Children from about eight years old learn mechanisms best by building one and then playing with it. We need a kit for a hand-cranked telescoping grabber with a rack and pinion gripper. The child builds it at a table, winds the arm out towards a small toy, squeezes a finger control to grip the toy, and winds it back.

It is a teaching product, so the child must be able to see how each hand movement reaches the jaws. The squeeze must feel the same at any reach. The arm must stay where it is left when the crank is let go, also when it points upward. The gripper can be set to any angle about the arm, for toys that lie flat or stand up. Only hands power it. It is used indoors, in dry rooms.

The kit ships in a flat box, which limits its longest part. Children will wind hard against the end stops and squeeze as hard as they can, and nothing may break.

| Target | Value |
|---|---|
| Volume | 100,000 kits a year |
| Payload | 100 g, up to 60 mm wide |
| Length drawn in, over the stiff parts | at most 500 mm |
| Reach run out, rear end to jaw tips | at least 600 mm |
| Crank turns for the full run | at most 3 |
| Longest part as packed | at most 330 mm |
| Mass | at most 250 g |
| Finger force to hold the payload | at most 50 N |
| Abuse, without damage | 100 N on the finger control, 30 N on the crank's grip |
| Push needed to fit any part by hand | at most 100 N |
| Safety | EN 71-1 |

The designer's answer:

**What the numbers ask**

From 500 mm drawn in to 600 mm run out, the arm needs at least 100 mm of run. I take 214 mm, for margin at both ends. Packed parts under 330 mm suggest two tubes of about 290 mm, one inside the other.

To hold 100 g (1 N) I want twice the weight in friction. With foam pads at a coefficient of 0.6, each pad presses with 1.7 N. The pads act 98 mm from the jaw pivots, so each jaw needs 1.7 × 0.098 = 0.17 N m.

**Main choices**

| Question | Chosen | Rejected, and why |
|---|---|---|
| Drive for the reach | two cords on one spool, one pulling each way | A pinion on a toothed rod: with the handle near mid-tube and the arm run out, the rod's rear end is 79 mm ahead of the crank. The rod would grow from 297 to at least 376 mm, too long for the box. |
| Line to the jaws | steel wire in a sheath | A bare line: its path changes by 214 mm with reach, while the jaws need 6 mm. |
| Outer stop | a 47.6 mm sleeve on the rod | Guide running up to the front cap's latch: its centre would be about 24 mm from the cap's bore, and play would swing the tips about 8 mm each way. |
| Gripper | rack between two gear sectors | Rack on one sector: the teeth's side thrust would press the rack against its guide and add friction. |

**Winding both ways**

The red cord runs from the rod's guide round the rear cap to the spool and draws the rod in. The blue cord runs round the front cap and draws it out. One winds on as the other pays out. The winding radius is 13.1 mm, or 82 mm a turn, so the run takes 214 / 82 = 2.6 turns.

Normal winding takes about 8 N in the cord, which is 8 × 13.1 / 40 = 2.6 N at the knob, plus the brake's drag. Abuse of 30 N on the 40 mm crank gives 1.2 N m and 92 N in the cord. The 6 mm square aluminium shaft then sees 1,200 / (0.208 × 6³) = 27 MPa in torsion, more at its cross hole.

A foam ring, squeezed from 3 to 2 mm, brakes the spool. Pointing up, about 190 g of rod, head and payload asks it for 1.9 N × 13.1 mm = 25 N mm.

**A squeeze that ignores reach**

The sheath ends in the rear cap and in the rod's guide. Between them it hangs in a loop, which gives the slack for the run. Wire pull and sheath push balance inside the rod, so squeezing doesn't move the arm.

Two jaws at 0.17 N m on a 16 mm pitch radius need 21 N at the rack. The return spring adds up to 4.8 N. With friction in the loop and bends, I estimate 40 N at the finger, pressed at the very end of its 44 mm lever. Pressed at 35 mm, it takes 40 × 44 / 35 = 50 N. The wire's arm is 44 mm, so the pads meet after 7.8° of trigger. A slot lets the child move the wire in to 36 mm, for a squeeze 18% lighter.

A toe on the trigger stops it at 14°. On a wide object that is 14 × 0.767 = 10.7 mm of wire, and I expect about 100 N. The 5 × 2 mm sheath then carries 100 / 16.5 = 6 MPa.

**Keeping a long rod straight**

At full reach the guide's centre is 57 mm behind the front cap's bore. Guide play of 0.6 mm and bore play of 0.4 mm let the tips move about 3.4 mm each way. The 14 × 12 mm polycarbonate rod has 868 mm⁴ of inertia; 100 g at 359 mm from the cap bends it about 8 mm at the tips. A rib in the outer tube stops the guide turning and twisting the cords.

**A handle that is also the adjuster**

Two bracket halves meet face to face under wing nuts and squeeze only a rubber band on the tube, from 0.8 to 0.6 mm. Even rigid rubber would close the bore by just 0.4 mm, less than the guide's play. Wire and red cord together can pull the bracket back with about 190 N; I expect the clamp to hold 250 N. Slid up to 6 mm either way, the bracket takes up or lets out wire. At the end of that range it covers only 14 of the band's 18 mm and holds about 190 N, so the worst pull may shift it there. The band must grow to 26 mm, which keeps 18 mm covered over the whole range; this is then to be tested.

**Head and jaws**

Rack and sectors are 6 mm plywood between clear plates. A pin under the rack runs in a slot and keeps it within 0.15 mm of the middle. Each jaw turns on a 10 mm spacer round an M5 bolt, and opens until a spur rests on the front cross plate. The open tips are 72 mm apart. Two bolts clamp the head's cross plates on a round collar that is glued to the rod, so the head sets at any angle.

**Pieces and processes**

| Pieces | Material | Process | What it asks of the shape |
|---|---|---|---|
| Outer and inner tube, stop sleeve | PC, clear | extruded, sawn | constant section; holes drilled after |
| Rod collar | PC | moulded | bonds to the tube |
| Caps, guide, bracket halves, pulley, spool, standoff, knob | ABS | moulded | draft; one mould serves both caps, one both halves, one both flanges |
| Bushes, spacers | acetal | moulded | low friction, drafted bores |
| Rivets and backs | PA6 | moulded | springy prongs and dish |
| Trigger, crank, rack, sectors, cheeks, head plates | birch plywood | laser-cut | flat outlines, the rack drilled after; 3, 4 and 6 mm sheet |
| Gear cover, rack guide | acrylic, clear | laser-cut | 3 mm, teeth stay visible |
| Pads, drag ring; clamp liner | EVA foam; rubber | die-cut | flat blanks |
| Shaft | aluminium 6061-T6 | sawn, drilled, tapped | plain square bar |
| Spring | stainless steel | coiled | 15.5 mm fitted |

Bought: nylon M5 bolts, nuts and washers, steel pins, wave washers, an M3 end screw with its washer, a split ring, PTFE line guides, two 1 mm polyester cords, and the 0.8 mm wire made up in its sheath.

**Building and service**

The rod comes glued, with front cap and rear cross plate captive on it. The child stacks each jaw on its rivet backs and snaps in the rivets, builds the head round the rack, threads the wire through rear cap, outer tube and rod, hooks it on the rack's ring and bolts the head to the rod. Then the cords are knotted to the guide, the rod goes into the outer tube, and the caps snap on. Spool, pulley and trigger lie in the lower bracket half before the upper one closes. Crank and drag ring go on last.

For service, the wing nuts and the pulley's cap nut open the handle. With the cords slack, a pull of about 20 N should free a cap. A damaged rod is replaced whole.

**Check against the brief**

| Target | Verdict |
|---|---|
| 100,000 a year | met: moulds, nested sheet and stock sections |
| 100 g, 60 mm wide | opening met, 72 mm; grip to be tested |
| Drawn in ≤ 500 mm | met, 453 mm with the jaws shut |
| Reach ≥ 600 mm | met, 666 mm |
| ≤ 3 turns | met, 2.6 |
| Packed part ≤ 330 mm | met, 297 mm (glued rod) |
| ≤ 250 g | estimated at 190 to 220 g; to be weighed |
| Finger force ≤ 50 N | not shown: about 40 N estimated at the lever's end, but 50 N at 35 mm; the lever must grow from 44 to 54 mm, for about 39 N at 45 mm, and be tested |
| 100 N and 30 N abuse | open: sector teeth, cap lug and clamp band to be settled first, then tested |
| Fitting push ≤ 100 N | about 90 N estimated, for a sector on two rivet backs; to be tested |
| EN 71-1 | to be tested |
| Visible working, any head angle, same squeeze at any reach | first two met; squeeze to be tested, as the loop's bends change |
| Reach holds when let go | to be tested, pointing up |
| Hand power, dry rooms | met; bare plywood edges rule out wet use |

Trade-offs I accept:
- The sheath loop stands about 190 mm behind the rear cap when the arm is in, and tightens to about 22 mm bend radius when it is out.
- Play and bending are visible at the tips at full reach.

Still open before release:
- The clamp band must grow to 26 mm and the finger lever to 54 mm; neither is in the model yet.
- At 100 N of wire, a sector tooth loaded at its tip sees about 28 MPa, high for plywood. Its strength at the worst grain must be worked out; if it falls short, the teeth must be larger or the toe act earlier.
- At 92 N of cord, the cap's lug that it turns on bears on the tube at about 31 MPa. ABS yields at about 40 MPa, a margin of only 1.3, so the 4.8 mm lug must be wider.
- No spring limits the grip; only the toe does, so the wire must be adjusted properly. The bracket needs a stop against setting the wire too tight, which isn't in the model yet.

design.py (build123d, millimetres) builds the pieces and their assembly, and ends with product, the parts list, where each made piece names the folder of its shop programs. Its other words: bodies: what moves as one, the first standing still; joins: how the copies of a body hold; joints: a tree, each at 0 in the pose drawn; holds_by: the pair that keeps a setting, or hand, or load; stops: copies that meet at the end of a range; couples: gears, screws, belts and cables; springs: their two ends; cables: drawn only; order: each copy with the way it comes from, and how far; show: about six seconds of the product at work; stands: false if it is held, hung or bolted down; in_place: wound, tied or threaded where it sits; carries: the load of its use; yearly: how many are made in a year; spec: the ratings, loads, sizes and flows of such a product; tools: tool points with their payload. Part 1 of 2:

FILE: design.py
"""A hand-cranked telescoping arm with a rack and pinion gripper."""
from math import acos, asin, atan2, cos, degrees, hypot, pi, radians, sin, tan

from build123d import *


AXIS_Z = 50  # height of the tube's axis
ROLL = 21  # the handle stands turned against the head, which is clamped on the round inner tube

# Common sizes
WALL = 1.8
DRAFT = 1
BOLT = 5
BOLT_HOLE = 5.3
PLAY = 0.3  # running fits, and the least play of a cut piece
SLIP = 0.2  # a moulding that slips on a bar or tube, and a glued seat
END_PLAY = 0.5
ROOT_FILLET = 0.5
THIN_PLY, THICK_PLY = 3, 6
WASHER_T = 1

# Tubes
TUBE_D, TUBE_BORE, TUBE_L = 25, 22.5, 290
RIB_W, RIB_H = 2, 1.2  # a rib in the bore keeps the guide from turning
ROD_D, ROD_BORE, ROD_L = 14, 12, 293
STROKE_OUT = 200
ROD_COLLAR_D, ROD_COLLAR_LIP = 20, 2  # the collar that carries the head; its lip stops on the tube's end
SLEEVE_D, SLEEVE_LEAD = 16, 0.4  # a clear sleeve that stands on the guide is the outer stop

# Lines: PTFE sheath with a 2 mm bore, 7 x 7 stainless wire rope, braided polyester cords
SHEATH_D, WIRE_D, CORD_D = 5, 0.8, 1
LINE_Y = 17  # wire and cords run this far from the axis, outside the tube
KNOT_D, KNOT_L, CORD_EYE = 3, 3, 1.3  # every cord ends in a double overhand knot behind a closed eye
CORD_R, CORD_ANGLE = 9, 30  # where the cords run inside the tube

# End caps
CAP_D, CAP_L, CAP_SOCKET, CAP_END, CAP_DRAFT = 29, 24, 20, 2.2, 0.6
CLIP_REACH, CLIP_H, CLIP_MOUTH, CLIP_BLEND = 20, 8, 4, 3
CLIP_WEB, CLIP_WEB_Y, WIRE_SLIT = 3, 18.5, 1.2  # the sheath ends on a web in one clip, and the bare wire runs on through a slit
CORD_SLOT, TURN_R = 2.4, 1.6
MARK_W, MARK_L = 4, 1.5  # pointer and notch that line the caps up
LATCH_ANGLE, LATCH_W, LATCH_T, LATCH_TIP = 147, 7.6, 2.2, 19.5  # a tongue inside the tube holds each cap on
LATCH_AT, LATCH_HOLE, LATCH_BARB, BARB_W = 17.2, 8, 0.5, 5  # its barb, and the hole in the tube that takes it
TUBE_X = CAP_L - CAP_SOCKET
NOSE_X = TUBE_L + 2 * TUBE_X

# Guide
GUIDE_L, GUIDE_BODY_L = 14, 11
GUIDE_D, GUIDE_HUB_D, GUIDE_LEAD = 21.9, 17.5, 0.6
SEAT_D, SEAT_L, SEAT_BITE = 8.6, 10, 0.25  # the sheath's seat, with three ribs that bite into it
SEAT_HOLE = 3  # lets the wire's small eye through
CORD_NOTCH, CORD_LAND = 2, 3  # each cord lies in a notch, and passes through an eye in the land at its end

# Bracket
BRACKET_X, BRACKET_W, BRACKET_TOP = 120, 22, 12.5
BODY_Y, CLAMP_Y = 22, 32
ARM_L, ARM_ANGLE, ARM_UNDER, ARM_BLEND = 37, 20, 8, 6
FIN_T, FIN_PITCH, FIN_L = 2, 6.4, 22  # two fins stiffen each arm from below
HUMP_R, HUMP_BLEND, SADDLE_R, TROUGH_Z = 18, 18, 16.3, 3.8  # the saddle is thick enough for a full squeeze, which leaves its rim a little low
CLAMP_BOSS_D, PIVOT_BOSS_D, PIVOT_D = 10, 12, 9.6
RIM_FILLET = 0.7
BUSH_D = 11
WAY_Y, WAY_R, WAY_TURN, WAY_MOUTH = 16.5, 15, 30, 2.2  # wire and red cord turn toward pulley and spool inside the bracket
LINE_GUIDE_D, LINE_GUIDE_BORE = 3, 1.5  # each in a short PTFE tube
LINER_W, LINER_L, LINER_T = 16, 52, 0.8
LINER_LAP, LINER_WRAP, LINER_SEAT = 18, 350, 0.6  # the band under the clamp: its length, its angle, and its thickness when the halves meet

# Spool and crank
SHAFT, SHAFT_CORNER, SHAFT_TOP = 6, 0.6, 24
SPOOL_D, SPOOL_CORE, FLANGE_T, GROOVE_W, DISC_T = 32, 25, 1.5, 4, 1.5
PIN_D, PIN_L, PIN_SLOT = 1.5, 12, 2  # a cross pin, shut in between the flanges, keeps the shaft in the spool
POSTS_R, POST_W, POST_SLIT, POST_PROUD = 9.6, 2, 1.8, 0.7  # three split posts on each face of the disc snap into a flange
POST_T, POST_BARB, POST_SUNK, POST_WINDOW = 1, 0.4, 0.6, 1.1  # their barbs catch in recesses, above windows in the disc
KNOT_WINDOW, KNOT_ANGLE = 4, 300  # the knot goes through a window into the hollow core
THRUST_D, THRUST_T, SHAFT_BUSH_L = 14.5, 1.5, 5.4
DRAG_D, DRAG_T, DRAG_GAP = 17, 3, 2  # a foam ring, squeezed by a third, keeps the reach when the crank is let go
STANDOFF_D, STANDOFF_L = 11, 22
CRANK_L, CRANK_ANGLE, CRANK_HUB_R, CRANK_END_R, CRANK_T = 40, 205, 11, 9, 6
KNOB_D, KNOB_L = 16, 16
END_SCREW, END_SCREW_L, END_WASHER_T = 3, 8, 0.8  # holds the crank on the shaft

# Trigger and pulley
TRIGGER_T, TRIGGER_W, TRIGGER_HUB_R = 4, 14, 9
FINGER_L, FINGER_ANGLE, FINGER_END_R = 44, 205, 5
PULL_L, PULL_ANGLE, ADJUST = 44, -47, 8
HEEL_FROM, HEEL_TO, TOE_ANGLE = 7, 10.5, 14  # a heel meets the bracket at rest, and a toe limits a hard squeeze
EYE_BUSH_D, EYE_BUSH_L, EYE_FLANGE_D, EYE_FLANGE_T = 7, 2, 9, 0.8  # the wire's eye turns on a bush under the bolt's head
PULLEY_D, PULLEY_ROOT = 23, 18
PULLEY_HUB_D, JOURNAL_D = 11.5, 8.5  # an axle no thicker than the bolt's head keeps the pulley's friction low
PULLEY_MID, PULLEY_GROOVE, PULLEY_RIM = 2.5, 4.4, 1.5
COLLAR_D, COLLAR_T = 13, 2.5
CRIMP_AT, CRIMP_L, CRIMP_W, CRIMP_T = 17, 6, 2.4, 1.8
WING_ANGLES = (100, -12)

# Head
BLOCK_X, PAD_GAP, CROSS_PAD_T = 319, 9, 10
BLOCK_Y, BLOCK_SHOULDER_Y, BLOCK_EAVE, BLOCK_TOP, BLOCK_TOP_R = 24.5, 28, 10, 21.5, 17
BLOCK_BOLT_Z = 13
PIVOT_X, PIVOT_Y = 360, 24
TIE_X, TIE_Y = 329, 34
SIDE_R = 8.5
TONGUE_Y, TAB_W = 16, 4.5  # tongue and tab that lock a side plate in the cross block
SPACER_D, SPACER_L = 10, 12.8
COVER_R, COVER_NOSE, COVER_NOSE_Y, COVER_BACK_Y, COVER_SLOT = 13.5, 19.5, 7, 14, 14
EAR_R, EAR_ANGLE = 19, 108
GUIDE_PIN_D, GUIDE_PIN_L, GUIDE_PIN_IN = 3, 6, 3.4  # a pin under the rack's teeth runs in a slot of the lower clear plate

# Rack and sectors
MODULE, TEETH, PRESSURE_ANGLE, BACKLASH, TIP_R = 2, 16, 20, 0.5, 0.4
SECTOR_TEETH, FIRST_TOOTH = 6, -49.5  # degrees from the line of centres, jaws open
SPUR_L, SPUR_W = 26, 4.5  # a spur on each sector rests on the front cross plate when the jaws are open
RACK_TEETH, RACK_NOSE, RACK_SHOULDER = 4, 18.5, -7.5
TAIL_W, TAIL_L = 7, 93
EYE_D, EYE_IN, EYE_SINK = 3, 5.5, 5  # the tail's eye is countersunk, so that the ring bears on the inner plies
RING_R, RING_WIRE = 4.5, 1
SPRING_D, SPRING_WIRE, SPRING_COILS, SPRING_FREE = 11.5, 0.7, 5, 24  # 2.8 N with the jaws open, 4.8 N shut

# Jaws: the centre line is one arc from the pivot, and places on it are angles
JAW_R, JAW_LEAN, JAW_W = 87, 42, 18.5
RIVETS_AT = (17, 28, 68)
CHEEK_CLEAR, CHEEK_CORNER = 15, 3
PAD_AT, PAD_PROUD, PAD_TIP_AT = 33, 2, 69
KEY_W, KEY_L = 13, 4  # the sector's round nose keys the pad
RIDGE_PITCH, RIDGE_DEPTH, RIDGE_R = 4.6, 0.7, 2.2
RIVET_HEAD_D, RIVET_HEAD_T, RIVET_D, RIVET_HOLE = 16, 1.3, 6, 6.4
RIVET_BORE, RIVET_L, RIVET_CATCH = 3.4, 10.8, 2  # the back's barrel pins all three layers, and has a lip inside
RIVET_RIBS, RIVET_RIB_W, RIVET_BITE = 3, 0.5, 0.15  # its slim crush ribs leave the jaw no slop, and go into the plywood by a child's hand
RIVET_DISH, RIVET_DISH_T, RIVET_PRELOAD = 0.8, 0.8, 0.3  # the back's head is a dished spring
PRONG_W, PRONG_SLIT, PRONG_ROOT, PRONG_NOSE, PRONG_BARB = 2, 1.4, 1.5, 1.3, 0.35  # the rivet's two barbed prongs
RATCHET_PITCH = 0.7  # three teeth on each prong and the dish clamp any stack from 11.0 to 13.2

# Sizes that follow
UP = (Align.CENTER, Align.CENTER, Align.MIN)
DOWN = (Align.CENTER, Align.CENTER, Align.MAX)
PITCH_R = MODULE * TEETH / 2
ROOT_R = PITCH_R - 1.25 * MODULE
RACK_PITCH_Y = PIVOT_Y - PITCH_R
JAW_T = THICK_PLY + 2 * THIN_PLY
BLOCK_L = THIN_PLY + PAD_GAP + THICK_PLY
BLOCK_FRONT = BLOCK_X + BLOCK_L
GUIDE_X = BLOCK_FRONT - THICK_PLY - ROD_COLLAR_LIP - ROD_L - WALL
SLEEVE_L = NOSE_X - CAP_END - STROKE_OUT - GUIDE_X - GUIDE_L
HEAD_TOP = SPACER_L / 2 + THIN_PLY
SPRING_L = PIVOT_X + RACK_SHOULDER - BLOCK_FRONT
HEAD_BOLT_L, CLAMP_BOLT_L, PULLEY_BOLT_L, KNOB_BOLT_L, WIRE_BOLT_L = 25, 35, 35, 30, 12
STROKE_IN = BLOCK_FRONT - HEAD_BOLT_L - NOSE_X
CRANK_TOP = -BRACKET_TOP - DRAG_GAP - STANDOFF_L
CRANK_UNDER = CRANK_TOP - CRANK_T
SHAFT_L = SHAFT_TOP - CRANK_UNDER
LINER_ANGLE = degrees(asin(LINER_W / (TUBE_D + 2 * LINER_T)))
WIRE_Z = (TRIGGER_T + EYE_FLANGE_T + EYE_BUSH_L) / 2
SPOOL_H = DISC_T / 2 + GROOVE_W + FLANGE_T
SPOOL_Z = SPOOL_H + THRUST_T - ARM_UNDER  # the drag ring draws the spool down on the lower arm
PIN_AT, PIN_HOLE = SPOOL_Z - CRANK_UNDER, PIN_D + 0.1
TURN_Y = TUBE_BORE / 2 + TURN_R
CORE_INSIDE = SPOOL_CORE / 2 - FLANGE_T
POST_SPAN, POST_CATCH = POST_SLIT + 2 * POST_T, GROOVE_W + FLANGE_T - POST_SUNK + 0.05
RACK_TEETH_X = [PITCH_R * radians(FIRST_TOOTH) + (k + 1.5) * pi * MODULE for k in range(RACK_TEETH)]
GUIDE_PIN_X, GUIDE_PIN_HOLE = RACK_TEETH_X[1], GUIDE_PIN_D - 0.1
GUIDE_PIN_DEPTH = GUIDE_PIN_IN + END_PLAY + 0.3 * GUIDE_PIN_HOLE
WAVE_T = 0.5  # DIN 137, pressed flat


def polar(r, angle, centre=(0, 0)):
    return (centre[0] + r * cos(radians(angle)), centre[1] + r * sin(radians(angle)))


def lean(depth, angle=DRAFT):
    return depth * tan(radians(angle))


def on_jaw(angle, outward=0):
    """A place on the jaw, so many degrees along its arc from the pivot."""
    return polar(JAW_R + outward, 180 - JAW_LEAN - angle, polar(JAW_R, -JAW_LEAN))


ARM_X, ARM_Y = polar(ARM_L, ARM_ANGLE, (0, CLAMP_Y))
WINDOW = (TUBE_BORE / 2 - SLIP - lean(LATCH_AT, CAP_DRAFT), TUBE_BORE / 2 + LATCH_BARB + PLAY)
LATCH_HOLES = ((LATCH_AT - TUBE_X, LATCH_ANGLE), (NOSE_X - TUBE_X - LATCH_AT, 180 - LATCH_ANGLE))
WAY_END_X = BRACKET_W / 2 - WALL
WAY_BEND_X = WAY_END_X - WAY_R * sin(radians(WAY_TURN))
WAY_END = polar(WAY_R, WAY_TURN - 90, (WAY_BEND_X, WAY_Y + WAY_R))
PAD_TIP, PAD_TIP_R = on_jaw(PAD_TIP_AT, -PAD_PROUD / 2), (JAW_W + PAD_PROUD) / 2


# ---------------------------------------------------------------- shared outlines


def link_outline(a, ra, b, rb):
    """Two round ends and the tangents between them."""
    way = degrees(atan2(b[1] - a[1], b[0] - a[0]))
    side = degrees(acos((ra - rb) / hypot(b[0] - a[0], b[1] - a[1])))
    with BuildSketch(mode=Mode.PRIVATE) as outline:
        with BuildLine():
            ThreePointArc(polar(ra, way + side, a), polar(ra, way + 180, a), polar(ra, way - side, a))
            Line(polar(ra, way - side, a), polar(rb, way - side, b))
            ThreePointArc(polar(rb, way - side, b), polar(rb, way, b), polar(rb, way + side, b))
            Line(polar(rb, way + side, b), polar(ra, way + side, a))
        make_face()
    return outline.sketch


def jaw_band(start, end, proud=0):
    """The jaw's curved strip between two angles, wider on the inside by proud."""
    out, inner, middle = JAW_W / 2, -JAW_W / 2 - proud, (start + end) / 2
    with BuildSketch(mode=Mode.PRIVATE) as band:
        with BuildLine():
            ThreePointArc(on_jaw(start, inner), on_jaw(middle, inner), on_jaw(end, inner))
            Line(on_jaw(end, inner), on_jaw(end, out))
            ThreePointArc(on_jaw(end, out), on_jaw(middle, out), on_jaw(start, out))
            Line(on_jaw(start, out), on_jaw(start, inner))
        make_face()
    return band.sketch


def pad_key():
    with BuildSketch(mode=Mode.PRIVATE) as key:
        with BuildLine():
            ThreePointArc(on_jaw(PAD_AT, -KEY_W / 2), on_jaw(PAD_AT + degrees(KEY_L / JAW_R)), on_jaw(PAD_AT, KEY_W / 2))
            Polyline(on_jaw(PAD_AT, KEY_W / 2), on_jaw(PAD_AT - 1), on_jaw(PAD_AT, -KEY_W / 2))
        make_face()
    return key.sketch


def gear_tooth():
    """An involute tooth that points along X, each flank as one arc, with a rounded tip."""
    base, tip = PITCH_R * cos(radians(PRESSURE_ANGLE)), PITCH_R + MODULE

    def involute(r):
        return tan(acos(base / r)) - acos(base / r)

    def flank(r, side):
        half = (pi * MODULE - BACKLASH) / 4 / PITCH_R + involute(PITCH_R) - involute(max(r, base))
        return polar(r, side * degrees(half))

    with BuildSketch(mode=Mode.PRIVATE) as tooth:
        with BuildLine():
            Polyline(flank(base, 1), flank(ROOT_R - 1, 1), flank(ROOT_R - 1, -1), flank(base, -1))
            for side in (1, -1):
                ThreePointArc(flank(base, side), flank(PITCH_R + MODULE / 8, side), flank(tip, side))
            Line(flank(tip, -1), flank(tip, 1))
        make_face()
        fillet(tooth.vertices().group_by(Axis.X)[-1], TIP_R)
    return tooth.sketch


def block_outline():
    """The cross block's gabled outline, with shoulders for the side plates and two bolt holes."""
    crown = (0, BLOCK_TOP - BLOCK_TOP_R)
    eave = (BLOCK_Y, BLOCK_EAVE)
    reach = hypot(eave[0], eave[1] - crown[1])
    touch = polar(BLOCK_TOP_R, degrees(atan2(eave[1] - crown[1], eave[0]) + acos(BLOCK_TOP_R / reach)), crown)
    with BuildSketch(mode=Mode.PRIVATE) as outline:
        with BuildLine():
            Polyline((BLOCK_SHOULDER_Y, 0), (BLOCK_SHOULDER_Y, SPACER_L / 2), (BLOCK_Y, SPACER_L / 2), eave, touch)
            mirror(about=Plane.YZ)
            ThreePointArc(touch, (0, BLOCK_TOP), (-touch[0], touch[1]))
            mirror(about=Plane.XZ)
        make_face()
        with GridLocations(0, 2 * BLOCK_BOLT_Z, 1, 2):
            Circle(BOLT_HOLE / 2, mode=Mode.SUBTRACT)
    return outline.sketch


def bracket_outline(inset):
    """The bracket from above: a bar across the tube and two arms swept forward."""
    r = BRACKET_W / 2 - inset
    knee = CLAMP_Y - r * tan(radians(90 - ARM_ANGLE) / 2)
    end, clamp = (ARM_X, ARM_Y), (0, CLAMP_Y)
    with BuildSketch(mode=Mode.PRIVATE) as outline:
        with BuildLine():
            Polyline((r, 0), (r, knee), polar(r, ARM_ANGLE - 90, end))
            ThreePointArc(polar(r, ARM_ANGLE - 90, end), polar(r, ARM_ANGLE, end), polar(r, ARM_ANGLE + 90, end))
            Line(polar(r, ARM_ANGLE + 90, end), polar(r, ARM_ANGLE + 90, clamp))
            RadiusArc(polar(r, ARM_ANGLE + 90, clamp), (-r, CLAMP_Y), -r)
            Line((-r, CLAMP_Y), (-r, 0))
            mirror(about=Plane.XZ)
        make_face()
        fillet([v for v in outline.vertices() if abs(v.X - r) < 0.01 and abs(v.Y) > 1], ARM_BLEND + inset)
    return outline.sketch


def revolved(*points):
    """A half section of (radius, height) points, ready to revolve about Z. A third number rounds that corner."""
    with BuildSketch(Plane.XZ, mode=Mode.PRIVATE) as half:
        Polygon(*[point[:2] for point in points], align=None)
        for r, z, corner in (point for point in points if len(point) == 3):
            fillet(half.vertices().sort_by_distance((r, z, 0))[0], corner)
    return half.sketch


# ---------------------------------------------------------------- the telescope


def make_outer_tube():
    with BuildPart() as tube:
        with BuildSketch():
            Circle(TUBE_D / 2)
            Circle(TUBE_BORE / 2, mode=Mode.SUBTRACT)
            with Locations((TUBE_BORE / 2 - RIB_H, 0)):
                Rectangle(RIB_H + 0.5, RIB_W, align=(Align.MIN, Align.CENTER))
        extrude(amount=TUBE_L)
        for z, angle in LATCH_HOLES:
            with BuildSketch(Plane((0, 0, z), z_dir=(*polar(1, angle), 0))):
                Circle(LATCH_HOLE / 2)
            extrude(amount=TUBE_D, mode=Mode.SUBTRACT)
    return tube.part


def make_inner_tube():
    with BuildPart() as tube:
        with BuildSketch():
            Circle(ROD_D / 2)
            Circle(ROD_BORE / 2, mode=Mode.SUBTRACT)
        extrude(amount=ROD_L)
    return tube.part


def make_rod_collar():
    """Front face on z = 0. It is glued on the inner tube's end, and the cross bolts clamp it between the cross plates, which sets the head's angle.
    Its wide faces keep the plywood under 5 MPa."""
    r, socket = ROD_COLLAR_D / 2, (ROD_D + SLIP) / 2
    with BuildPart() as collar:
        revolve(revolved((ROD_BORE / 2, 0), (r - lean(PAD_GAP, CAP_DRAFT) - PLAY, 0), (r - lean(PAD_GAP, CAP_DRAFT), PLAY), (r, PAD_GAP), (socket + 0.5, PAD_GAP),
                         (socket + lean(PAD_GAP, CAP_DRAFT), PAD_GAP - 0.4), (socket, ROD_COLLAR_LIP), (ROD_BORE / 2, ROD_COLLAR_LIP)), Axis.Z)
    return collar.part


def make_stop_sleeve():
    """It is glued on the inner tube, with z = 0 against the guide. It meets the front cap at full reach, and keeps the rod's two bearings 55 apart."""
    r, bore = SLEEVE_D / 2, (ROD_D + SLIP) / 2
    with BuildPart() as sleeve:
        revolve(revolved((bore + SLEEVE_LEAD, 0), (r, 0), (r, SLEEVE_L), (bore, SLEEVE_L), (bore, SLEEVE_LEAD)), Axis.Z)
    return sleeve.part


def latch_zone(inner, outer, top):
    """A strip of the cap as wide as the latch, between two radii and drafted toward the mouth."""
    with BuildPart(mode=Mode.PRIVATE) as zone:
        revolve(revolved((inner, 0), (outer, 0), (outer - lean(top, CAP_DRAFT), top), (inner + lean(top, CAP_DRAFT), top)), Axis.Z)
        with BuildSketch():
            with PolarLocations(TUBE_BORE / 2, 1, LATCH_ANGLE):
                Rectangle(TUBE_BORE, LATCH_W)
        extrude(amount=top, taper=CAP_DRAFT, mode=Mode.INTERSECT)
    return zone.part


def cap_latch():
    """The tongue and its barb. The barb's back is a cone of 45 degrees, so a pull of about 20 N draws the cap off; in use the cords hold both caps on."""
    root, tip, land = WINDOW[0], TUBE_BORE / 2 + LATCH_BARB, LATCH_AT - 0.8
    face, waist = root + lean(land, CAP_DRAFT), LATCH_HOLE / 2 - 0.4
    with BuildPart(mode=Mode.PRIVATE) as latch:
        revolve(revolved((face - 1, 0), (tip, 0), (tip, land), (face - PLAY, LATCH_TIP), (face - 1, LATCH_TIP)), Axis.Z)
        with Locations(Plane((*polar(TUBE_BORE / 2, LATCH_ANGLE), LATCH_AT), x_dir=(0, 0, 1), z_dir=(*polar(1, LATCH_ANGLE), 0))):
            Cone(waist + 1, waist - 1, 2, mode=Mode.INTERSECT)
            Box(2 * LATCH_HOLE, BARB_W, 2, mode=Mode.INTERSECT)
        revolve(revolved((root - LATCH_T, 0), (root, 0), (face, land), (face - PLAY - 0.1, LATCH_TIP), (root - LATCH_T + 0.25, LATCH_TIP)), Axis.Z)
        add(latch_zone(ROD_D / 2, TUBE_D / 2, LATCH_TIP), mode=Mode.INTERSECT)
    return latch.part


def make_end_cap():
    """Closed end on z = 0. One clip is the sheath's seat; the cord turns through the slot by the other."""
    socket, bore = (TUBE_D + SLIP) / 2, (ROD_D + 2 * SLIP) / 2
    with BuildPart() as cap:
        with BuildSketch(Plane.XY.offset(CAP_L)) as mouth:
            Circle(CAP_D / 2)
            Rectangle(CLIP_H, 2 * CLIP_REACH)
            fillet([v for v in mouth.vertices() if CLIP_H < abs(v.Y) < CAP_D / 2], CLIP_BLEND)
            chamfer([v for v in mouth.vertices() if abs(v.Y) > CLIP_REACH - 0.1], 1)
        extrude(amount=-CAP_L, taper=CAP_DRAFT)
        # the pointer on the mouth, and the notch opposite
        with BuildSketch(Plane.YZ.offset(socket + 0.7)):
            Polygon((-MARK_W / 2, CAP_L - 0.5), (MARK_W / 2, CAP_L - 0.5), (0, CAP_L + MARK_L), align=None)
        extrude(amount=1)
        with BuildSketch(Plane.YZ):
            Polygon((-MARK_W / 2, CAP_L + 0.5), (0, CAP_L - MARK_L), (MARK_W / 2, CAP_L + 0.5), align=None)
        extrude(amount=-CAP_D, mode=Mode.SUBTRACT)
        # bearing bore and socket, with their lead-ins
        revolve(revolved((0, 0), (bore + 0.8, 0), (bore, 0.8), (bore, CAP_END), (socket - ROOT_FILLET, CAP_END), (socket, CAP_END + ROOT_FILLET),
                         (socket + lean(CAP_L - CAP_END, CAP_DRAFT), CAP_L - 0.6), (socket + 0.55, CAP_L), (0, CAP_L)), Axis.Z, mode=Mode.SUBTRACT)
        # the tube stops on three lugs
        with BuildSketch(Plane.XY.offset(CAP_END)):
            with PolarLocations(TUBE_BORE / 2 + 1, 3, 90):
                Rectangle(2, 2 * CORD_SLOT)
        extrude(amount=TUBE_X - CAP_END, taper=DRAFT)
        # the latch, and the window in the end wall behind its barb
        add(latch_zone(*WINDOW, CAP_END + 0.1), mode=Mode.SUBTRACT)
        add(cap_latch())
        # the two clips
        for side, length in ((-1, CAP_L - CLIP_WEB), (1, CAP_L)):
            with BuildSketch(Plane.XY.offset(length)):
                with Locations((0, side * LINE_Y)):
                    Circle(SHEATH_D / 2)
                with Locations((0, side * CLIP_REACH)):
                    Rectangle(CLIP_MOUTH, 2 * (CLIP_REACH - LINE_Y))
            extrude(amount=-length, taper=-CAP_DRAFT - 0.2, mode=Mode.SUBTRACT)
        # the wire's slit in the web
        with BuildSketch(Plane.XY.offset(CAP_L)):
            with Locations((0, -CLIP_REACH)):
                SlotCenterToCenter(2 * (CLIP_REACH - LINE_Y), WIRE_SLIT, rotation=90)
                Rectangle(CLIP_MOUTH - 0.2, 2 * (CLIP_REACH - CLIP_WEB_Y))
        extrude(amount=-CLIP_WEB, taper=-CAP_DRAFT, mode=Mode.SUBTRACT)
        # the cord's slot, and the round nose of the lug that it turns on
        with BuildSketch(Plane.YZ):
            with Locations((bore - 1, 0)):
                Rectangle(LINE_Y - bore + 1, WALL + TURN_R, align=(Align.MIN, Align.MIN))
            with Locations((TURN_Y, WALL + TURN_R + 0.1)):
                Circle(TURN_R + 0.1, mode=Mode.SUBTRACT)
        extrude(amount=CORD_SLOT / 2, both=True, mode=Mode.SUBTRACT)
    return cap.part


def guide_notch(angle, width, floor, start, end):
    """A notch in the guide's rim, which widens from the height start to the height end."""
    with BuildPart(mode=Mode.PRIVATE) as notch:
        with BuildSketch(Plane.XY.offset(start)):
            with PolarLocations(floor, 1, angle):
                Rectangle(GUIDE_D / 2 + 1 - floor, width, align=(Align.MIN, Align.CENTER))
        extrude(amount=end - start, taper=-CAP_DRAFT)
    return notch.part


def red_cord_notch():
    return guide_notch(90 + CORD_ANGLE, CORD_NOTCH, CORD_R - 0.8, GUIDE_BODY_L - CORD_LAND, 0)


def make_guide():
    """Rear face on z = 0. The inner tube is glued in at the front, and the sheath seats at the back."""
    socket, seat, hub, r = (ROD_D + SLIP) / 2, (SHEATH_D + SLIP) / 2, GUIDE_HUB_D / 2, GUIDE_D / 2
    with BuildPart() as guide:
        revolve(revolved((seat + 0.6, 0), (r - GUIDE_LEAD, 0), (r, GUIDE_LEAD), (r - lean(GUIDE_BODY_L, CAP_DRAFT), GUIDE_BODY_L - GUIDE_LEAD), (r - GUIDE_LEAD, GUIDE_BODY_L),
                         (hub, GUIDE_BODY_L), (hub - lean(GUIDE_L - GUIDE_BODY_L), GUIDE_L), (socket + 0.45, GUIDE_L),
                         (socket + lean(GUIDE_L - WALL, CAP_DRAFT), GUIDE_L - 0.5), (socket, WALL),
                         (SEAT_D / 2, WALL, ROOT_FILLET), (SEAT_D / 2 - lean(SEAT_L), SEAT_L + WALL), (SEAT_HOLE / 2, SEAT_L + WALL), (SEAT_HOLE / 2, SEAT_L),
                         (seat, SEAT_L), (seat + lean(SEAT_L), 0.4)), Axis.Z)
        with BuildSketch(Plane.XY.offset(SEAT_L)):
            with PolarLocations(SHEATH_D / 2 - SEAT_BITE, 3):
                Rectangle(1.2, 1.2, align=(Align.MIN, Align.CENTER))
        extrude(amount=1.5 - SEAT_L, taper=DRAFT)
        # keyway for the tube's rib
        add(guide_notch(0, RIB_W + PLAY, TUBE_BORE / 2 - RIB_H - PLAY, 0, GUIDE_BODY_L), mode=Mode.SUBTRACT)
        # the blue cord's knot lies behind the guide, and the red one's in a gap of the hub
        add(guide_notch(90 - CORD_ANGLE, CORD_NOTCH, CORD_R - 0.8, CORD_LAND, GUIDE_L), mode=Mode.SUBTRACT)
        add(red_cord_notch(), mode=Mode.SUBTRACT)
        add(guide_notch(90 + CORD_ANGLE, KNOT_D + END_PLAY, ROD_BORE / 2, GUIDE_BODY_L, GUIDE_L), mode=Mode.SUBTRACT)
        with Locations(polar(CORD_R, 90 - CORD_ANGLE), polar(CORD_R, 90 + CORD_ANGLE)):
            Cylinder(CORD_EYE / 2, GUIDE_BODY_L, align=UP, mode=Mode.SUBTRACT)
    return guide.part


# ---------------------------------------------------------------- the handle


def arm_fins(length, bottom):
    """Two fins that hang under an arm from its boss along +X; long ones slope away to clear the spool."""
    with BuildPart(mode=Mode.PRIVATE) as fins:
        with BuildSketch(Plane.XY.offset(ARM_UNDER)):
            with GridLocations(0, FIN_PITCH, 1, 2):
                Rectangle(length, FIN_T, align=(Align.MIN, Align.CENTER))
        extrude(amount=bottom - ARM_UNDER, taper=DRAFT)
        if length == FIN_L:
            with BuildSketch(Plane.XZ):
                Polygon((PIVOT_BOSS_D / 2 + 1, bottom), (FIN_L + 1, bottom), (FIN_L + 1, ARM_UNDER), (FIN_L - 0.5, ARM_UNDER), align=None)
            extrude(amount=FIN_PITCH, both=True, mode=Mode.SUBTRACT)
    return fins.part


def line_way(d, past=0):
    """A round way through the bracket on its +Y side: straight, then bent outward; it runs on by past at both ends."""
    with BuildPart(mode=Mode.PRIVATE) as bent:
        with BuildLine() as path:
            Line((-WAY_END_X - past, WAY_Y), (WAY_BEND_X, WAY_Y))
            RadiusArc((WAY_BEND_X, WAY_Y), WAY_END, -WAY_R)
            if past:
                Line(WAY_END, polar(past, WAY_TURN, WAY_END))
        with BuildSketch(Plane((-WAY_END_X - past, WAY_Y, 0), x_dir=(0, 0, -1), z_dir=(1, 0, 0))):
            Circle(d / 2)
        sweep(path=path.line)
    return bent.part


def make_line_guide():
    """A short PTFE tube as it lies in the bracket. It carries a line round the bend, clear of the joint between the halves."""
    with BuildPart() as tube:
        add(line_way(LINE_GUIDE_D))
        add(line_way(LINE_GUIDE_BORE, 1), mode=Mode.SUBTRACT)
    return tube.part


def make_bracket_half():
    """The upper half; the lower one is the same piece turned over. The wing nuts draw the halves face to face, and only the liner is squeezed.
    Were the rubber rigid, the bore would close by 0.4, and the guide has 0.6 of play."""
    floor, inside, shoulder = ARM_UNDER + WALL, BRACKET_W / 2 - WALL, (TRIGGER_T + END_PLAY) / 2
    with BuildPart() as half:
        extrude(bracket_outline(0), amount=HUMP_R + 1, taper=DRAFT)
        # seen from the front: the hump over the tube, and room under the arms
        with BuildSketch(Plane.YZ) as front:
            with Locations((0, ARM_UNDER)):
                Rectangle(4 * ARM_Y, BRACKET_TOP - ARM_UNDER, align=(Align.CENTER, Align.MIN))
            Polygon((-BODY_Y, 0), (BODY_Y, 0), (BODY_Y + lean(ARM_UNDER), ARM_UNDER), (-BODY_Y - lean(ARM_UNDER), ARM_UNDER), align=None)
            Circle(HUMP_R)
            fillet([v for v in front.vertices() if abs(v.Y - BRACKET_TOP) < 0.01 and abs(v.X) < HUMP_R], HUMP_BLEND)
        extrude(amount=2 * ARM_L, both=True, mode=Mode.INTERSECT)
        top = [face for face in half.faces() if face.center().Z > BRACKET_TOP - 0.1 and face.normal_at().Z > 0.5]
        fillet([edge for face in top for edge in face.edges() if sum(edge in other.edges() for other in top) == 1], RIM_FILLET)
        # cored out from above, leaving the rim and the saddle
        extrude(Pos(0, 0, floor) * bracket_outline(WALL + 0.2), amount=HUMP_R, taper=-DRAFT, mode=Mode.SUBTRACT)
        with BuildSketch(Plane.XY.offset(floor)):
            Rectangle(2 * inside - 0.4, 2 * (BODY_Y - WALL) - 1)
        extrude(amount=TROUGH_Z - floor, taper=DRAFT, mode=Mode.SUBTRACT)
        with BuildSketch(Plane.YZ):
            Circle(SADDLE_R)
            with Locations((0, WALL)):
                Rectangle(2 * SADDLE_R, SADDLE_R, align=(Align.CENTER, Align.MIN), mode=Mode.INTERSECT)
        extrude(amount=inside + 1, both=True)
        # fins under the arms: level from the body to the boss, then running out
        for side in (-1, 1):
            for heading, foot in ((-90, CLAMP_Y - BODY_Y + 1), (ARM_ANGLE, FIN_L)):
                with Locations(Pos(0, side * CLAMP_Y) * Rot(0, 0, side * heading)):
                    add(arm_fins(foot, shoulder + 0.1))
        # bosses for the wing bolts and the trigger, and the arms' eyes
        with GridLocations(0, 2 * CLAMP_Y, 1, 2):
            with Locations((0, 0, floor)):
                Cone(CLAMP_BOSS_D / 2 + lean(BRACKET_TOP - floor), CLAMP_BOSS_D / 2, BRACKET_TOP - floor, align=UP)
            with Locations((0, 0, ARM_UNDER)):
                Cone(PIVOT_BOSS_D / 2, PIVOT_BOSS_D / 2 + 0.1, ARM_UNDER - shoulder, align=DOWN)
                Cylinder(PIVOT_D / 2, ARM_UNDER, align=DOWN)
            Cone(BOLT_HOLE / 2 + 0.12, BOLT_HOLE / 2, BRACKET_TOP, align=UP, mode=Mode.SUBTRACT)
        with Locations((ARM_X, ARM_Y, ARM_UNDER), (ARM_X, -ARM_Y, ARM_UNDER)):
            Cone(inside + 0.8, inside + 0.7, BRACKET_TOP - ARM_UNDER, align=UP)
            Cone(inside - 0.2, inside - 0.3, BRACKET_TOP - ARM_UNDER - WALL, align=UP, mode=Mode.SUBTRACT)
            Cone(THRUST_D / 2, THRUST_D / 2 + 0.1, BRACKET_TOP - ARM_UNDER - WALL, align=UP)
            Cone((BUSH_D + PLAY) / 2, (BUSH_D + PLAY) / 2 - 0.05, BRACKET_TOP - ARM_UNDER, align=UP, mode=Mode.SUBTRACT)
        # the seat for the tube in its liner
        with BuildSketch(Plane.YZ):
            Circle(TUBE_D / 2 + LINER_SEAT)
        extrude(amount=BRACKET_W, both=True, mode=Mode.SUBTRACT)
        # a bed for each line guide, between two narrower mouths
        for cutter in (line_way(LINE_GUIDE_D + 0.1, 0.1), line_way(WAY_MOUTH, 3 * WALL)):
            add([cutter, mirror(cutter, Plane.XZ, mode=Mode.PRIVATE)], mode=Mode.SUBTRACT)
        # the notch that lines the bracket up on the tube
        with BuildSketch(Plane.YZ):
            Polygon((-MARK_W / 2, HUMP_R + 0.5), (0, HUMP_R - 0.5), (MARK_W / 2, HUMP_R + 0.5), align=None)
        extrude(amount=BRACKET_W, mode=Mode.SUBTRACT)
    return half.part


def make_liner():
    """Self-adhesive soft rubber: a band round the tube, on which the clamp holds some 250 N, and a tongue along its top."""
    with BuildPart() as liner:
        for length, wrap in ((LINER_LAP, LINER_WRAP), (LINER_L, 2 * LINER_ANGLE)):
            with BuildSketch(Plane.XY.rotated((90 - wrap / 2, 0, 0))):
                with Locations((0, TUBE_D / 2)):
                    Rectangle(length, LINER_T, align=(Align.MIN, Align.MIN))
            revolve(axis=Axis.X, revolution_arc=wrap)
    return liner.part


def make_trigger():
    heel = CLAMP_Y - BODY_Y - lean(TRIGGER_T / 2)
    toe = [polar(hypot(x, y), degrees(atan2(y, -x)) + TOE_ANGLE) for x, y in ((HEEL_FROM, heel), (HEEL_TO, heel), (2 * HEEL_FROM, 0))]
    with BuildPart() as trigger:
        with BuildSketch() as outline:
            with Locations(polar(FINGER_L / 2, FINGER_ANGLE)):
                RectangleRounded(FINGER_L, TRIGGER_W, FINGER_END_R, rotation=FINGER_ANGLE)
            add(link_outline((0, 0), TRIGGER_HUB_R, polar(PULL_L, PULL_ANGLE), TRIGGER_W / 2))
            Polygon((0, 0), (HEEL_TO, -HEEL_FROM), (HEEL_TO, heel), (HEEL_FROM, heel), (0, TRIGGER_HUB_R), *toe, align=None)
            fillet(outline.vertices().sort_by_distance((0, -TRIGGER_W, 0))[0], 3)
            # relief for the pulley, the pivot, and the slot: with the bolt set inward, the squeeze is a sixth lighter
            with Locations(polar(ARM_L, -ARM_ANGLE)):
                Circle(PULLEY_D / 2 + 0.5, mode=Mode.SUBTRACT)
            Circle((PIVOT_D + PLAY) / 2, mode=Mode.SUBTRACT)
            with Locations(polar(PULL_L - ADJUST / 2, PULL_ANGLE)):
                SlotCenterToCenter(ADJUST, BOLT_HOLE, rotation=PULL_ANGLE, mode=Mode.SUBTRACT)
        extrude(amount=TRIGGER_T)
    return trigger.part


def make_eye_bush():
    """The wire bolt clamps it on the trigger, and leaves the eye free to turn."""
    hole, r, flange = BOLT_HOLE / 2, EYE_BUSH_D / 2, EYE_FLANGE_D / 2
    with BuildPart() as bush:
        revolve(revolved((hole, 0), (flange, 0), (flange, EYE_FLANGE_T), (r, EYE_FLANGE_T, 0.2), (r, EYE_BUSH_L), (hole, EYE_BUSH_L)), Axis.Z)
    return bush.part


def make_pulley():
    """Cored out from above, between the hub and the groove."""
    end, bore, hub, root = ARM_UNDER - END_PLAY, (JOURNAL_D + PLAY) / 2, PULLEY_HUB_D / 2, PULLEY_ROOT / 2
    low, high, rim = PULLEY_MID - PULLEY_GROOVE / 2, PULLEY_MID + PULLEY_GROOVE / 2, PULLEY_D / 2
    under, top = low - PULLEY_RIM - 0.2, high + PULLEY_RIM + 0.2
    with BuildPart() as pulley:
        revolve(revolved((bore + 0.5, -end), (hub, -end), (hub + 0.1, under, ROOT_FILLET), (rim, under, ROOT_FILLET), (rim, low - 0.2),
                         (root, low, ROOT_FILLET), (root, high, ROOT_FILLET), (rim, high + 0.2), (rim, top, ROOT_FILLET),
                         (root - PULLEY_RIM + 0.1, top), (root - PULLEY_RIM, low, ROOT_FILLET), (hub + 0.1, low, ROOT_FILLET),
                         (hub, end), (bore + 0.3, end), (bore, end - 0.3), (bore + 0.12, 0.4 - end)), Axis.Z)
    return pulley.part


def make_collar_bush():
    """Two of these are the pulley's axle: they meet end to end, and the bolt comes tight on them. A third is the knob's. The collar stands on z = 0."""
    length, hole, step = BRACKET_TOP, BOLT_HOLE / 2, ARM_UNDER - BRACKET_TOP
    with BuildPart() as bush:
        revolve(revolved((hole, COLLAR_T), (hole + 0.14, -length), (JOURNAL_D / 2 - 0.4, -length), (JOURNAL_D / 2 - 0.07, 0.3 - length), (JOURNAL_D / 2, step, PLAY),
                         (BUSH_D / 2 - 0.35, step), (BUSH_D / 2 - 0.04, step + 0.3), (BUSH_D / 2, 0),
                         (COLLAR_D / 2, 0), (COLLAR_D / 2, COLLAR_T - 0.4), (COLLAR_D / 2 - 0.4, COLLAR_T)), Axis.Z)
    return bush.part


def make_shaft_bush():
    """Turns with the square shaft; its thrust collar lies under z = 0."""
    length = SHAFT_BUSH_L
    with BuildPart() as bush:
        revolve(revolved((0, -THRUST_T), (THRUST_D / 2, -THRUST_T), (THRUST_D / 2, 0), (BUSH_D / 2, 0), (BUSH_D / 2 - 0.05, length - 0.4),
                         (BUSH_D / 2 - 0.45, length), (0, length)), Axis.Z)
        with BuildSketch(Plane.XY.offset(length)):
            Rectangle(SHAFT + SLIP, SHAFT + SLIP)
        extrude(amount=-length - THRUST_T, taper=-0.5, mode=Mode.SUBTRACT)
    return bush.part


def cord_eye():
    """A slot from the flange's outer face; where it passes under the core's wall, it leaves a closed eye."""
    with BuildPart(mode=Mode.PRIVATE) as eye:
        with BuildSketch():
            with PolarLocations(CORE_INSIDE - 1, 1, KNOT_ANGLE):
                Rectangle(1 + FLANGE_T + 0.6, CORD_EYE, align=(Align.MIN, Align.CENTER))
        extrude(amount=FLANGE_T + CORD_EYE, taper=DRAFT)
    return eye.part


def make_spool_flange():
    """Outer face on z = 0; the core, on which one cord winds, is hollow toward the middle disc, and takes the cord's knot."""
    top = FLANGE_T + GROOVE_W
    with BuildPart() as flange:
        revolve(revolved((0, 0), (SPOOL_D / 2, 0), (SPOOL_D / 2, FLANGE_T, ROOT_FILLET), (SPOOL_CORE / 2, FLANGE_T, ROOT_FILLET), (SPOOL_CORE / 2 - lean(GROOVE_W), top),
                         (CORE_INSIDE + lean(GROOVE_W), top), (CORE_INSIDE, FLANGE_T, PLAY), (SHAFT, FLANGE_T, ROOT_FILLET),
                         (SHAFT - lean(GROOVE_W), top), (0, top)), Axis.Z)
        # holes for the disc's posts, and recesses for their barbs
        for depth, room in ((FLANGE_T + PLAY, (SLIP, SLIP / 2)), (POST_SUNK, (END_PLAY, 2 * (POST_BARB + SLIP)))):
            with BuildSketch():
                with PolarLocations(POSTS_R, 3):
                    Rectangle(POST_W + room[0], POST_SPAN + room[1])
            extrude(amount=depth, mode=Mode.SUBTRACT)
        # the knot's window and the cord's eye
        with BuildSketch():
            with PolarLocations(CORE_INSIDE - KNOT_WINDOW / 2 - SLIP, 1, KNOT_ANGLE):
                RectangleRounded(KNOT_WINDOW, KNOT_WINDOW, 1.2)
        extrude(amount=FLANGE_T + PLAY, mode=Mode.SUBTRACT)
        add(cord_eye(), mode=Mode.SUBTRACT)
        with BuildSketch(Plane.XY.offset(top)):
            Rectangle(SHAFT + SLIP, SHAFT + SLIP)
        extrude(amount=-top, taper=-0.6, mode=Mode.SUBTRACT)
    return flange.part


def spool_post():
    """Two barbed prongs that stand on z = 0, side by side along Y."""
    inner, outer, tip = POST_SLIT / 2, POST_SPAN / 2, GROOVE_W + FLANGE_T + POST_PROUD
    with BuildPart(mode=Mode.PRIVATE) as post:
        with BuildSketch(Plane.YZ):
            Polygon((inner, 0), (outer - lean(POST_CATCH, CAP_DRAFT), 0), (outer, POST_CATCH), (outer + POST_BARB, POST_CATCH), (outer + POST_BARB, POST_CATCH + PLAY),
                    (outer - SLIP, tip), (inner + lean(tip, CAP_DRAFT), tip), align=None)
            mirror(about=Plane.YZ)
        extrude(amount=POST_W, both=True)
        with BuildSketch():
            Rectangle(POST_W, 2 * POST_SPAN)
        extrude(amount=tip, taper=CAP_DRAFT, mode=Mode.INTERSECT)
    return post.part


def post_places(side):
    """Where the three posts stand on the disc's upper (1) or lower (-1) face."""
    return [Rot(0, 0, 120 * k + 90 + 90 * side) * Rot(90 - 90 * side, 0, 0) * Pos(POSTS_R, 0, DISC_T / 2) for k in range(3)]


def make_spool_disc():
    """Middle plane on z = 0. It parts the two cords, and its posts hold both flanges on."""
    post, root = spool_post(), POST_SPAN / 2 - lean(POST_CATCH, CAP_DRAFT)
    with BuildPart() as disc:
        with BuildSketch():
            Circle(SPOOL_D / 2)
            Rectangle(SHAFT + PLAY, SHAFT + PLAY, mode=Mode.SUBTRACT)
            Rectangle(PIN_L + 2 * PLAY, PIN_SLOT, mode=Mode.SUBTRACT)
            with PolarLocations(POSTS_R, 6):
                with GridLocations(0, 2 * root + POST_WINDOW, 1, 2):
                    Rectangle(POST_W, POST_WINDOW, mode=Mode.SUBTRACT)
        extrude(amount=DISC_T / 2, both=True)
        with Locations(*post_places(1), *post_places(-1)):
            add(post)
    return disc.part


def make_shaft():
    """Crank end on z = 0, tapped for the end screw."""
    with BuildPart() as shaft:
        with BuildSketch():
            RectangleRounded(SHAFT, SHAFT, SHAFT_CORNER)
        extrude(amount=SHAFT_L)
        Cylinder(END_SCREW / 2, END_SCREW_L + 1, align=UP, mode=Mode.SUBTRACT)
        revolve(revolved((0, 0), (1.25, 0), (1.25, END_SCREW_L + 3), (0, END_SCREW_L + 3.75)), Axis.Z, mode=Mode.SUBTRACT)
        with Locations((0, 0, PIN_AT)):
            Cylinder(PIN_HOLE / 2, PIN_L, rotation=(0, 90, 0), mode=Mode.SUBTRACT)
    return shaft.part


def make_standoff():
    """Keeps the crank clear of the bolts under the bracket. Its flange, on z = 0, presses the drag ring."""
    with BuildPart() as standoff:
        revolve(revolved((0, 0), (DRAG_D / 2, 0), (DRAG_D / 2, FLANGE_T), (STANDOFF_D / 2 + lean(STANDOFF_L, 0.5), FLANGE_T, ROOT_FILLET),
                         (STANDOFF_D / 2, STANDOFF_L), (0, STANDOFF_L)), Axis.Z)
        with BuildSketch(Plane.XY.offset(STANDOFF_L)):
            Rectangle(SHAFT + SLIP, SHAFT + SLIP)
        extrude(amount=-STANDOFF_L, taper=-0.5, mode=Mode.SUBTRACT)
    return standoff.part


def make_drag_ring():
    with BuildPart() as ring:
        Cylinder(DRAG_D / 2, DRAG_T, align=UP)
        Cylinder(BUSH_D / 2, DRAG_T, align=UP, mode=Mode.SUBTRACT)
    return ring.part


def make_crank():
    with BuildPart() as crank:
        with BuildSketch():
            add(link_outline((0, 0), CRANK_HUB_R, (CRANK_L, 0), CRANK_END_R))
            Rectangle(SHAFT + PLAY, SHAFT + PLAY, mode=Mode.SUBTRACT)
            with Locations((CRANK_L, 0)):
                Circle(BOLT_HOLE / 2, mode=Mode.SUBTRACT)
        extrude(amount=CRANK_T)
    return crank.part


def make_knob():
    """Crank end on z = 0. It runs on both steps of the bush, whose collar lies in the counterbore."""
    lip, bore, step, recess = (JOURNAL_D + PLAY) / 2, (BUSH_D + PLAY) / 2, BRACKET_TOP - 2 * END_PLAY, COLLAR_D / 2 + PLAY
    with BuildPart() as knob:
        revolve(revolved((lip, 0), (KNOB_D / 2 + lean(KNOB_L), 0), (KNOB_D / 2, KNOB_L, 0.8), (recess + 0.1, KNOB_L), (recess, step, PLAY), (bore + 0.04, step),
                         (bore - 0.06, WALL, ROOT_FILLET), (lip + PLAY, WALL), (lip, WALL - PLAY)), Axis.Z)
    return knob.part


# ---------------------------------------------------------------- the head


def make_rear_cross_plate():
    with BuildPart() as plate:
        with BuildSketch():
            add(block_outline())
            Circle((ROD_D + PLAY) / 2, mode=Mode.SUBTRACT)
            with GridLocations(2 * TONGUE_Y + TAB_W, SPACER_L + THIN_PLY, 2, 2):
                Rectangle(TAB_W + PLAY, THIN_PLY + END_PLAY, mode=Mode.SUBTRACT)
        extrude(amount=THIN_PLY)
    return plate.part


def make_front_cross_plate():
    """The rod's collar butts on its back and the spring on its front. It guides the rack's tail, and its shoulders stop the open jaws."""
    with BuildPart() as plate:
        with BuildSketch():
            add(block_outline())
            Rectangle(TAIL_W + 0.5, THICK_PLY + 0.5, mode=Mode.SUBTRACT)
        extrude(amount=THICK_PLY)
    return plate.part


def make_cross_pad():
    """Fills the cross block round the collar, and keeps the side plates' tongues from rattling."""
    with BuildPart() as pad:
        with BuildSketch():
            add(block_outline())
            Circle(ROD_COLLAR_D / 2 + END_PLAY, mode=Mode.SUBTRACT)
            Rectangle(BOLT_HOLE, 2 * BLOCK_BOLT_Z, mode=Mode.SUBTRACT)
            with GridLocations(TONGUE_Y + BLOCK_SHOULDER_Y, SPACER_L + THIN_PLY, 2, 2):
                Rectangle(BLOCK_SHOULDER_Y - TONGUE_Y, THIN_PLY, mode=Mode.SUBTRACT)
        extrude(amount=CROSS_PAD_T)
    return pad.part


def make_side_plate():
    """Origin at the jaw's pivot, +Y outward."""
    tie, back = (TIE_X - PIVOT_X, TIE_Y - PIVOT_Y), BLOCK_X - PIVOT_X
    edge, tongue = BLOCK_Y - PIVOT_Y + PLAY, TONGUE_Y - PIVOT_Y
    corner = (Align.MIN, Align.MIN)
    with BuildPart() as plate:
        with BuildSketch():
            add(link_outline((0, 0), SIDE_R, tie, tie[0] - back))
            with Locations((back, edge)):
                Rectangle(BLOCK_L, tie[1] - edge, align=corner)
                Rectangle(BLOCK_L + PLAY, SIDE_R, align=(Align.MIN, Align.MAX), mode=Mode.SUBTRACT)
            with Locations((back + THIN_PLY, tongue)):
                Rectangle(PAD_GAP - PLAY, SIDE_R + 1, align=corner)
            with Locations((back, tongue)):
                Rectangle(THIN_PLY, TAB_W, align=corner)
            with Locations((0, 0), tie):
                Circle(BOLT_HOLE / 2, mode=Mode.SUBTRACT)
        extrude(amount=THIN_PLY)
    return plate.part


def make_spacer():
    """Parts the side plates at the tie bolts, and is each jaw's pivot."""
    r, hole, taper = SPACER_D / 2, BOLT_HOLE / 2, lean(SPACER_L, 0.5)
    with BuildPart() as spacer:
        revolve(revolved((hole + taper, 0), (r, 0), (r - taper, SPACER_L - 0.3), (r - taper - 0.3, SPACER_L), (hole, SPACER_L)), Axis.Z)
    return spacer.part


def clear_plate_outline(window_end):
    """Origin between the pivots; the spring's window reaches forward to window_end."""
    back, pivot = BLOCK_FRONT - PIVOT_X + PLAY, (0, PIVOT_Y)
    with BuildSketch(mode=Mode.PRIVATE) as outline:
        with BuildLine():
            Polyline((back, 0), (back, COVER_BACK_Y), polar(EAR_R, 165, pivot))
            RadiusArc(polar(EAR_R, 165, pivot), polar(EAR_R, EAR_ANGLE, pivot), EAR_R)
            Line(polar(EAR_R, EAR_ANGLE, pivot), polar(COVER_R, EAR_ANGLE, pivot))
            RadiusArc(polar(COVER_R, EAR_ANGLE, pivot), polar(COVER_R, 15, pivot), COVER_R)
            Line(polar(COVER_R, 15, pivot), (COVER_NOSE - 1, COVER_NOSE_Y))
            mirror(about=Plane.XZ)
            ThreePointArc((COVER_NOSE - 1, COVER_NOSE_Y), (COVER_NOSE, 0), (COVER_NOSE - 1, -COVER_NOSE_Y))
        make_face()
        with Locations((back, 0)):
            RectangleRounded(2 * (window_end - back), COVER_SLOT, 1.5, mode=Mode.SUBTRACT)
        fillet(outline.vertices().group_by(Axis.X)[0], 2)
        fillet([v for v in outline.vertices() if abs(v.X) < 7 and abs(v.Y) > PIVOT_Y], 1)
        with GridLocations(0, 2 * PIVOT_Y, 1, 2):
            Circle((SPACER_D + PLAY) / 2, mode=Mode.SUBTRACT)
    return outline.sketch


def make_gear_cover():
    """Lies above the teeth, and keeps rack and sectors in one plane."""
    with BuildPart() as cover:
        extrude(clear_plate_outline(-1), amount=THIN_PLY)
    return cover.part

def make_rack_guide():
    """Lies under the teeth. Its slot keeps the rack within 0.15 of the middle; the teeth would be tight at 0.7."""
    with BuildPart() as plate:
        with BuildSketch() as outline:
            add(clear_plate_outline(RACK_SHOULDER + 1))
            with Locations((RACK_SHOULDER, 0)):
                SlotCenterToCenter(2 * (GUIDE_PIN_X + 2 - RACK_SHOULDER), GUIDE_PIN_D + PLAY, mode=Mode.SUBTRACT)
            fillet(outline.vertices().sort_by_distance((RACK_SHOULDER + 1, 0, 0))[:2], END_PLAY)
        extrude(amount=THIN_PLY)
    return plate.part


def make_rack(drilled=True):
    """Origin between the pivots, jaws open. The spring sits on its shoulders."""
    root, tip = RACK_PITCH_Y - 1.25 * MODULE, RACK_PITCH_Y + MODULE
    edge = [(-TAIL_L + TAIL_W / 2, TAIL_W / 2), (RACK_SHOULDER, TAIL_W / 2), (RACK_SHOULDER, root)]
    for x in RACK_TEETH_X:
        for side, y in ((-1, root), (-1, tip), (1, tip), (1, root)):
            edge.append((x + side * ((pi * MODULE - BACKLASH) / 4 + (RACK_PITCH_Y - y) * tan(radians(PRESSURE_ANGLE))), y))
    with BuildPart() as rack:
        with BuildSketch() as outline:
            with BuildLine():
                Polyline(*edge)
                mirror(about=Plane.XZ)
                ThreePointArc(edge[-1], (RACK_NOSE, 0), (edge[-1][0], -root))
                ThreePointArc(edge[0], (-TAIL_L, 0), (edge[0][0], -TAIL_W / 2))
            make_face()
            fillet([v for v in outline.vertices() if abs(v.Y) > tip - 0.01], TIP_R)
        extrude(amount=THICK_PLY)
        if drilled:
            sink, hole = (EYE_SINK - EYE_D) / 2, GUIDE_PIN_HOLE / 2
            with Locations((EYE_IN - TAIL_L, 0)):
                Cylinder(EYE_D / 2, THICK_PLY, align=UP, mode=Mode.SUBTRACT)
                Cone(EYE_SINK / 2, EYE_D / 2, sink, align=UP, mode=Mode.SUBTRACT)
            with Locations((EYE_IN - TAIL_L, 0, THICK_PLY)):
                Cone(EYE_D / 2, EYE_SINK / 2, sink, align=DOWN, mode=Mode.SUBTRACT)
            with Locations((GUIDE_PIN_X, 0)):
                Cylinder(hole, GUIDE_PIN_DEPTH - 0.6 * hole, align=UP, mode=Mode.SUBTRACT)
            with Locations((GUIDE_PIN_X, 0, GUIDE_PIN_DEPTH)):
                Cone(hole, 0, 0.6 * hole, align=DOWN, mode=Mode.SUBTRACT)
    return rack.part


def make_sector():
    """Origin at the pivot, the rack toward -Y. The spur is the open stop, so a pull on the jaw doesn't reach the teeth."""
    rest, corner = BLOCK_SHOULDER_Y - PIVOT_Y, BLOCK_FRONT - PIVOT_X + END_PLAY
    with BuildPart() as sector:
        with BuildSketch() as outline:
            Polygon((0, -rest), (0, SIDE_R + 2), (1 - SPUR_L, rest + SPUR_W), (-SPUR_L, rest), (corner, rest), align=None)
            fillet(outline.vertices().sort_by(Axis.X)[1], 2)
            Circle(ROOT_R)
            with PolarLocations(0, SECTOR_TEETH, FIRST_TOOTH - 90, SECTOR_TEETH * 360 / TEETH):
                add(gear_tooth())
            add(jaw_band(0, PAD_AT))
            add(pad_key())
            Circle((SPACER_D + PLAY) / 2, mode=Mode.SUBTRACT)
            with Locations(*[on_jaw(angle) for angle in RIVETS_AT[:2]]):
                Circle(RIVET_HOLE / 2, mode=Mode.SUBTRACT)
        extrude(amount=THICK_PLY)
    return sector.part


def make_jaw_cheek():
    with BuildPart() as cheek:
        with BuildSketch() as outline:
            add(jaw_band(0, RIVETS_AT[-1]))
            with Locations(on_jaw(RIVETS_AT[-1])):
                Circle(JAW_W / 2)
            Circle(CHEEK_CLEAR, mode=Mode.SUBTRACT)
            corners = outline.vertices().sort_by_distance((0, 0, 0))[:3].sort_by(Axis.Y)
            fillet(corners[0], CHEEK_CORNER)
            fillet(outline.vertices().sort_by(Axis.X)[0], 1)
            with Locations(*[on_jaw(angle) for angle in RIVETS_AT]):
                Circle(RIVET_HOLE / 2, mode=Mode.SUBTRACT)
        extrude(amount=THIN_PLY)
    return cheek.part


def make_jaw_pad():
    """Stands proud of the cheeks on the inside and at the tip, where it is ridged."""
    inner = -JAW_W / 2 - PAD_PROUD
    step, tip_step = degrees(RIDGE_PITCH / (JAW_R + inner)), degrees(RIDGE_PITCH / PAD_TIP_R)
    lift, inward = RIDGE_R - RIDGE_DEPTH, -JAW_LEAN - PAD_TIP_AT
    with BuildPart() as pad:
        with BuildSketch():
            add(jaw_band(PAD_AT, PAD_TIP_AT, PAD_PROUD))
            with Locations(PAD_TIP):
                Circle(PAD_TIP_R)
            with Locations(*[on_jaw(PAD_TIP_AT - k * step, inner - lift) for k in range(int((PAD_TIP_AT - PAD_AT) / step))]):
                Circle(RIDGE_R, mode=Mode.SUBTRACT)
            with Locations(*[polar(PAD_TIP_R + lift, inward + k * tip_step, PAD_TIP) for k in range(1, 6)]):
                Circle(RIDGE_R, mode=Mode.SUBTRACT)
            add(pad_key(), mode=Mode.SUBTRACT)
            with Locations(on_jaw(RIVETS_AT[-1])):
                Circle(RIVET_D / 2 - PLAY, mode=Mode.SUBTRACT)  # the foam grips the rivet
        extrude(amount=THICK_PLY)
    return pad.part


def make_rivet():
    """Its two prongs go down the back's barrel, and their teeth click past the lip until the stack is tight."""
    r, barb, middle = RIVET_BORE / 2 - 0.05, RIVET_BORE / 2 + PRONG_BARB, JAW_T - RIVET_CATCH - RIVET_PRELOAD
    tip, teeth = middle + RATCHET_PITCH + PRONG_NOSE, []
    for z in (middle - RATCHET_PITCH, middle, middle + RATCHET_PITCH):
        teeth += [(r, z), (barb, z), (barb, z + 0.1), (r, z + 0.55)]
    with BuildPart() as rivet:
        revolve(revolved((0, 0), (r, 0), *teeth[:-1], (r - 0.2, tip), (0, tip)), Axis.Z)
        Box(PRONG_W, RIVET_D, tip, align=UP, mode=Mode.INTERSECT)
        with BuildSketch(Plane.YZ):
            with Locations((0, tip)):
                SlotOverall(2 * (tip - PRONG_ROOT - 0.3), PRONG_SLIT, rotation=90)
        extrude(amount=PRONG_W, both=True, mode=Mode.SUBTRACT)
        # the flat head, and the prongs' root, which centres it in the barrel
        revolve(revolved((0, -RIVET_HEAD_T), (RIVET_HEAD_D / 2, -RIVET_HEAD_T, 0.8), (RIVET_HEAD_D / 2, 0), (barb, 0), (barb - 0.1, PRONG_ROOT), (0, PRONG_ROOT)), Axis.Z)
    return rivet.part


def make_rivet_back():
    """The head's rim lies on z = 0. The barrel pins the jaw's layers together; the dished head presses on the cheek, and spans the step from tooth to tooth."""
    r, bore, room, rim = RIVET_D / 2, RIVET_BORE / 2, RIVET_BORE / 2 + PRONG_BARB + 0.1, RIVET_HEAD_D / 2
    crown = -RIVET_DISH - RIVET_DISH_T
    with BuildPart() as back:
        revolve(revolved((0, crown), (r + 0.5, crown), (rim, -RIVET_DISH_T, 0.4), (rim, 0), (rim - 0.5, 0), (r + 0.5, -RIVET_DISH), (r + 0.05, -RIVET_DISH),
                         (r - 0.05, RIVET_L), (0, RIVET_L)), Axis.Z)
        with BuildSketch(Plane.XY.offset(-RIVET_DISH)):
            with PolarLocations(RIVET_HOLE / 2 + RIVET_BITE, RIVET_RIBS):
                Rectangle(1, RIVET_RIB_W, align=(Align.MAX, Align.CENTER))
        extrude(amount=RIVET_DISH + RIVET_L - 0.2, taper=CAP_DRAFT)
        revolve(revolved((r - 0.25, RIVET_L), (r + 1, RIVET_L - 1.5), (r + 1, RIVET_L)), Axis.Z, mode=Mode.SUBTRACT)
        revolve(revolved((0, crown), (room + 0.04, crown), (room, RIVET_CATCH), (bore, RIVET_CATCH), (bore, RIVET_CATCH + 0.2), (room, RIVET_CATCH + 0.65),
                         (room + 0.08, RIVET_L), (0, RIVET_L)), Axis.Z, mode=Mode.SUBTRACT)
    return back.part


def make_spring():
    """The room that the fitted coil takes."""
    with BuildPart() as spring:
        Cylinder(SPRING_D / 2, SPRING_L, align=UP)
        Cylinder(SPRING_D / 2 - SPRING_WIRE, SPRING_L, align=UP, mode=Mode.SUBTRACT)
    return spring.part
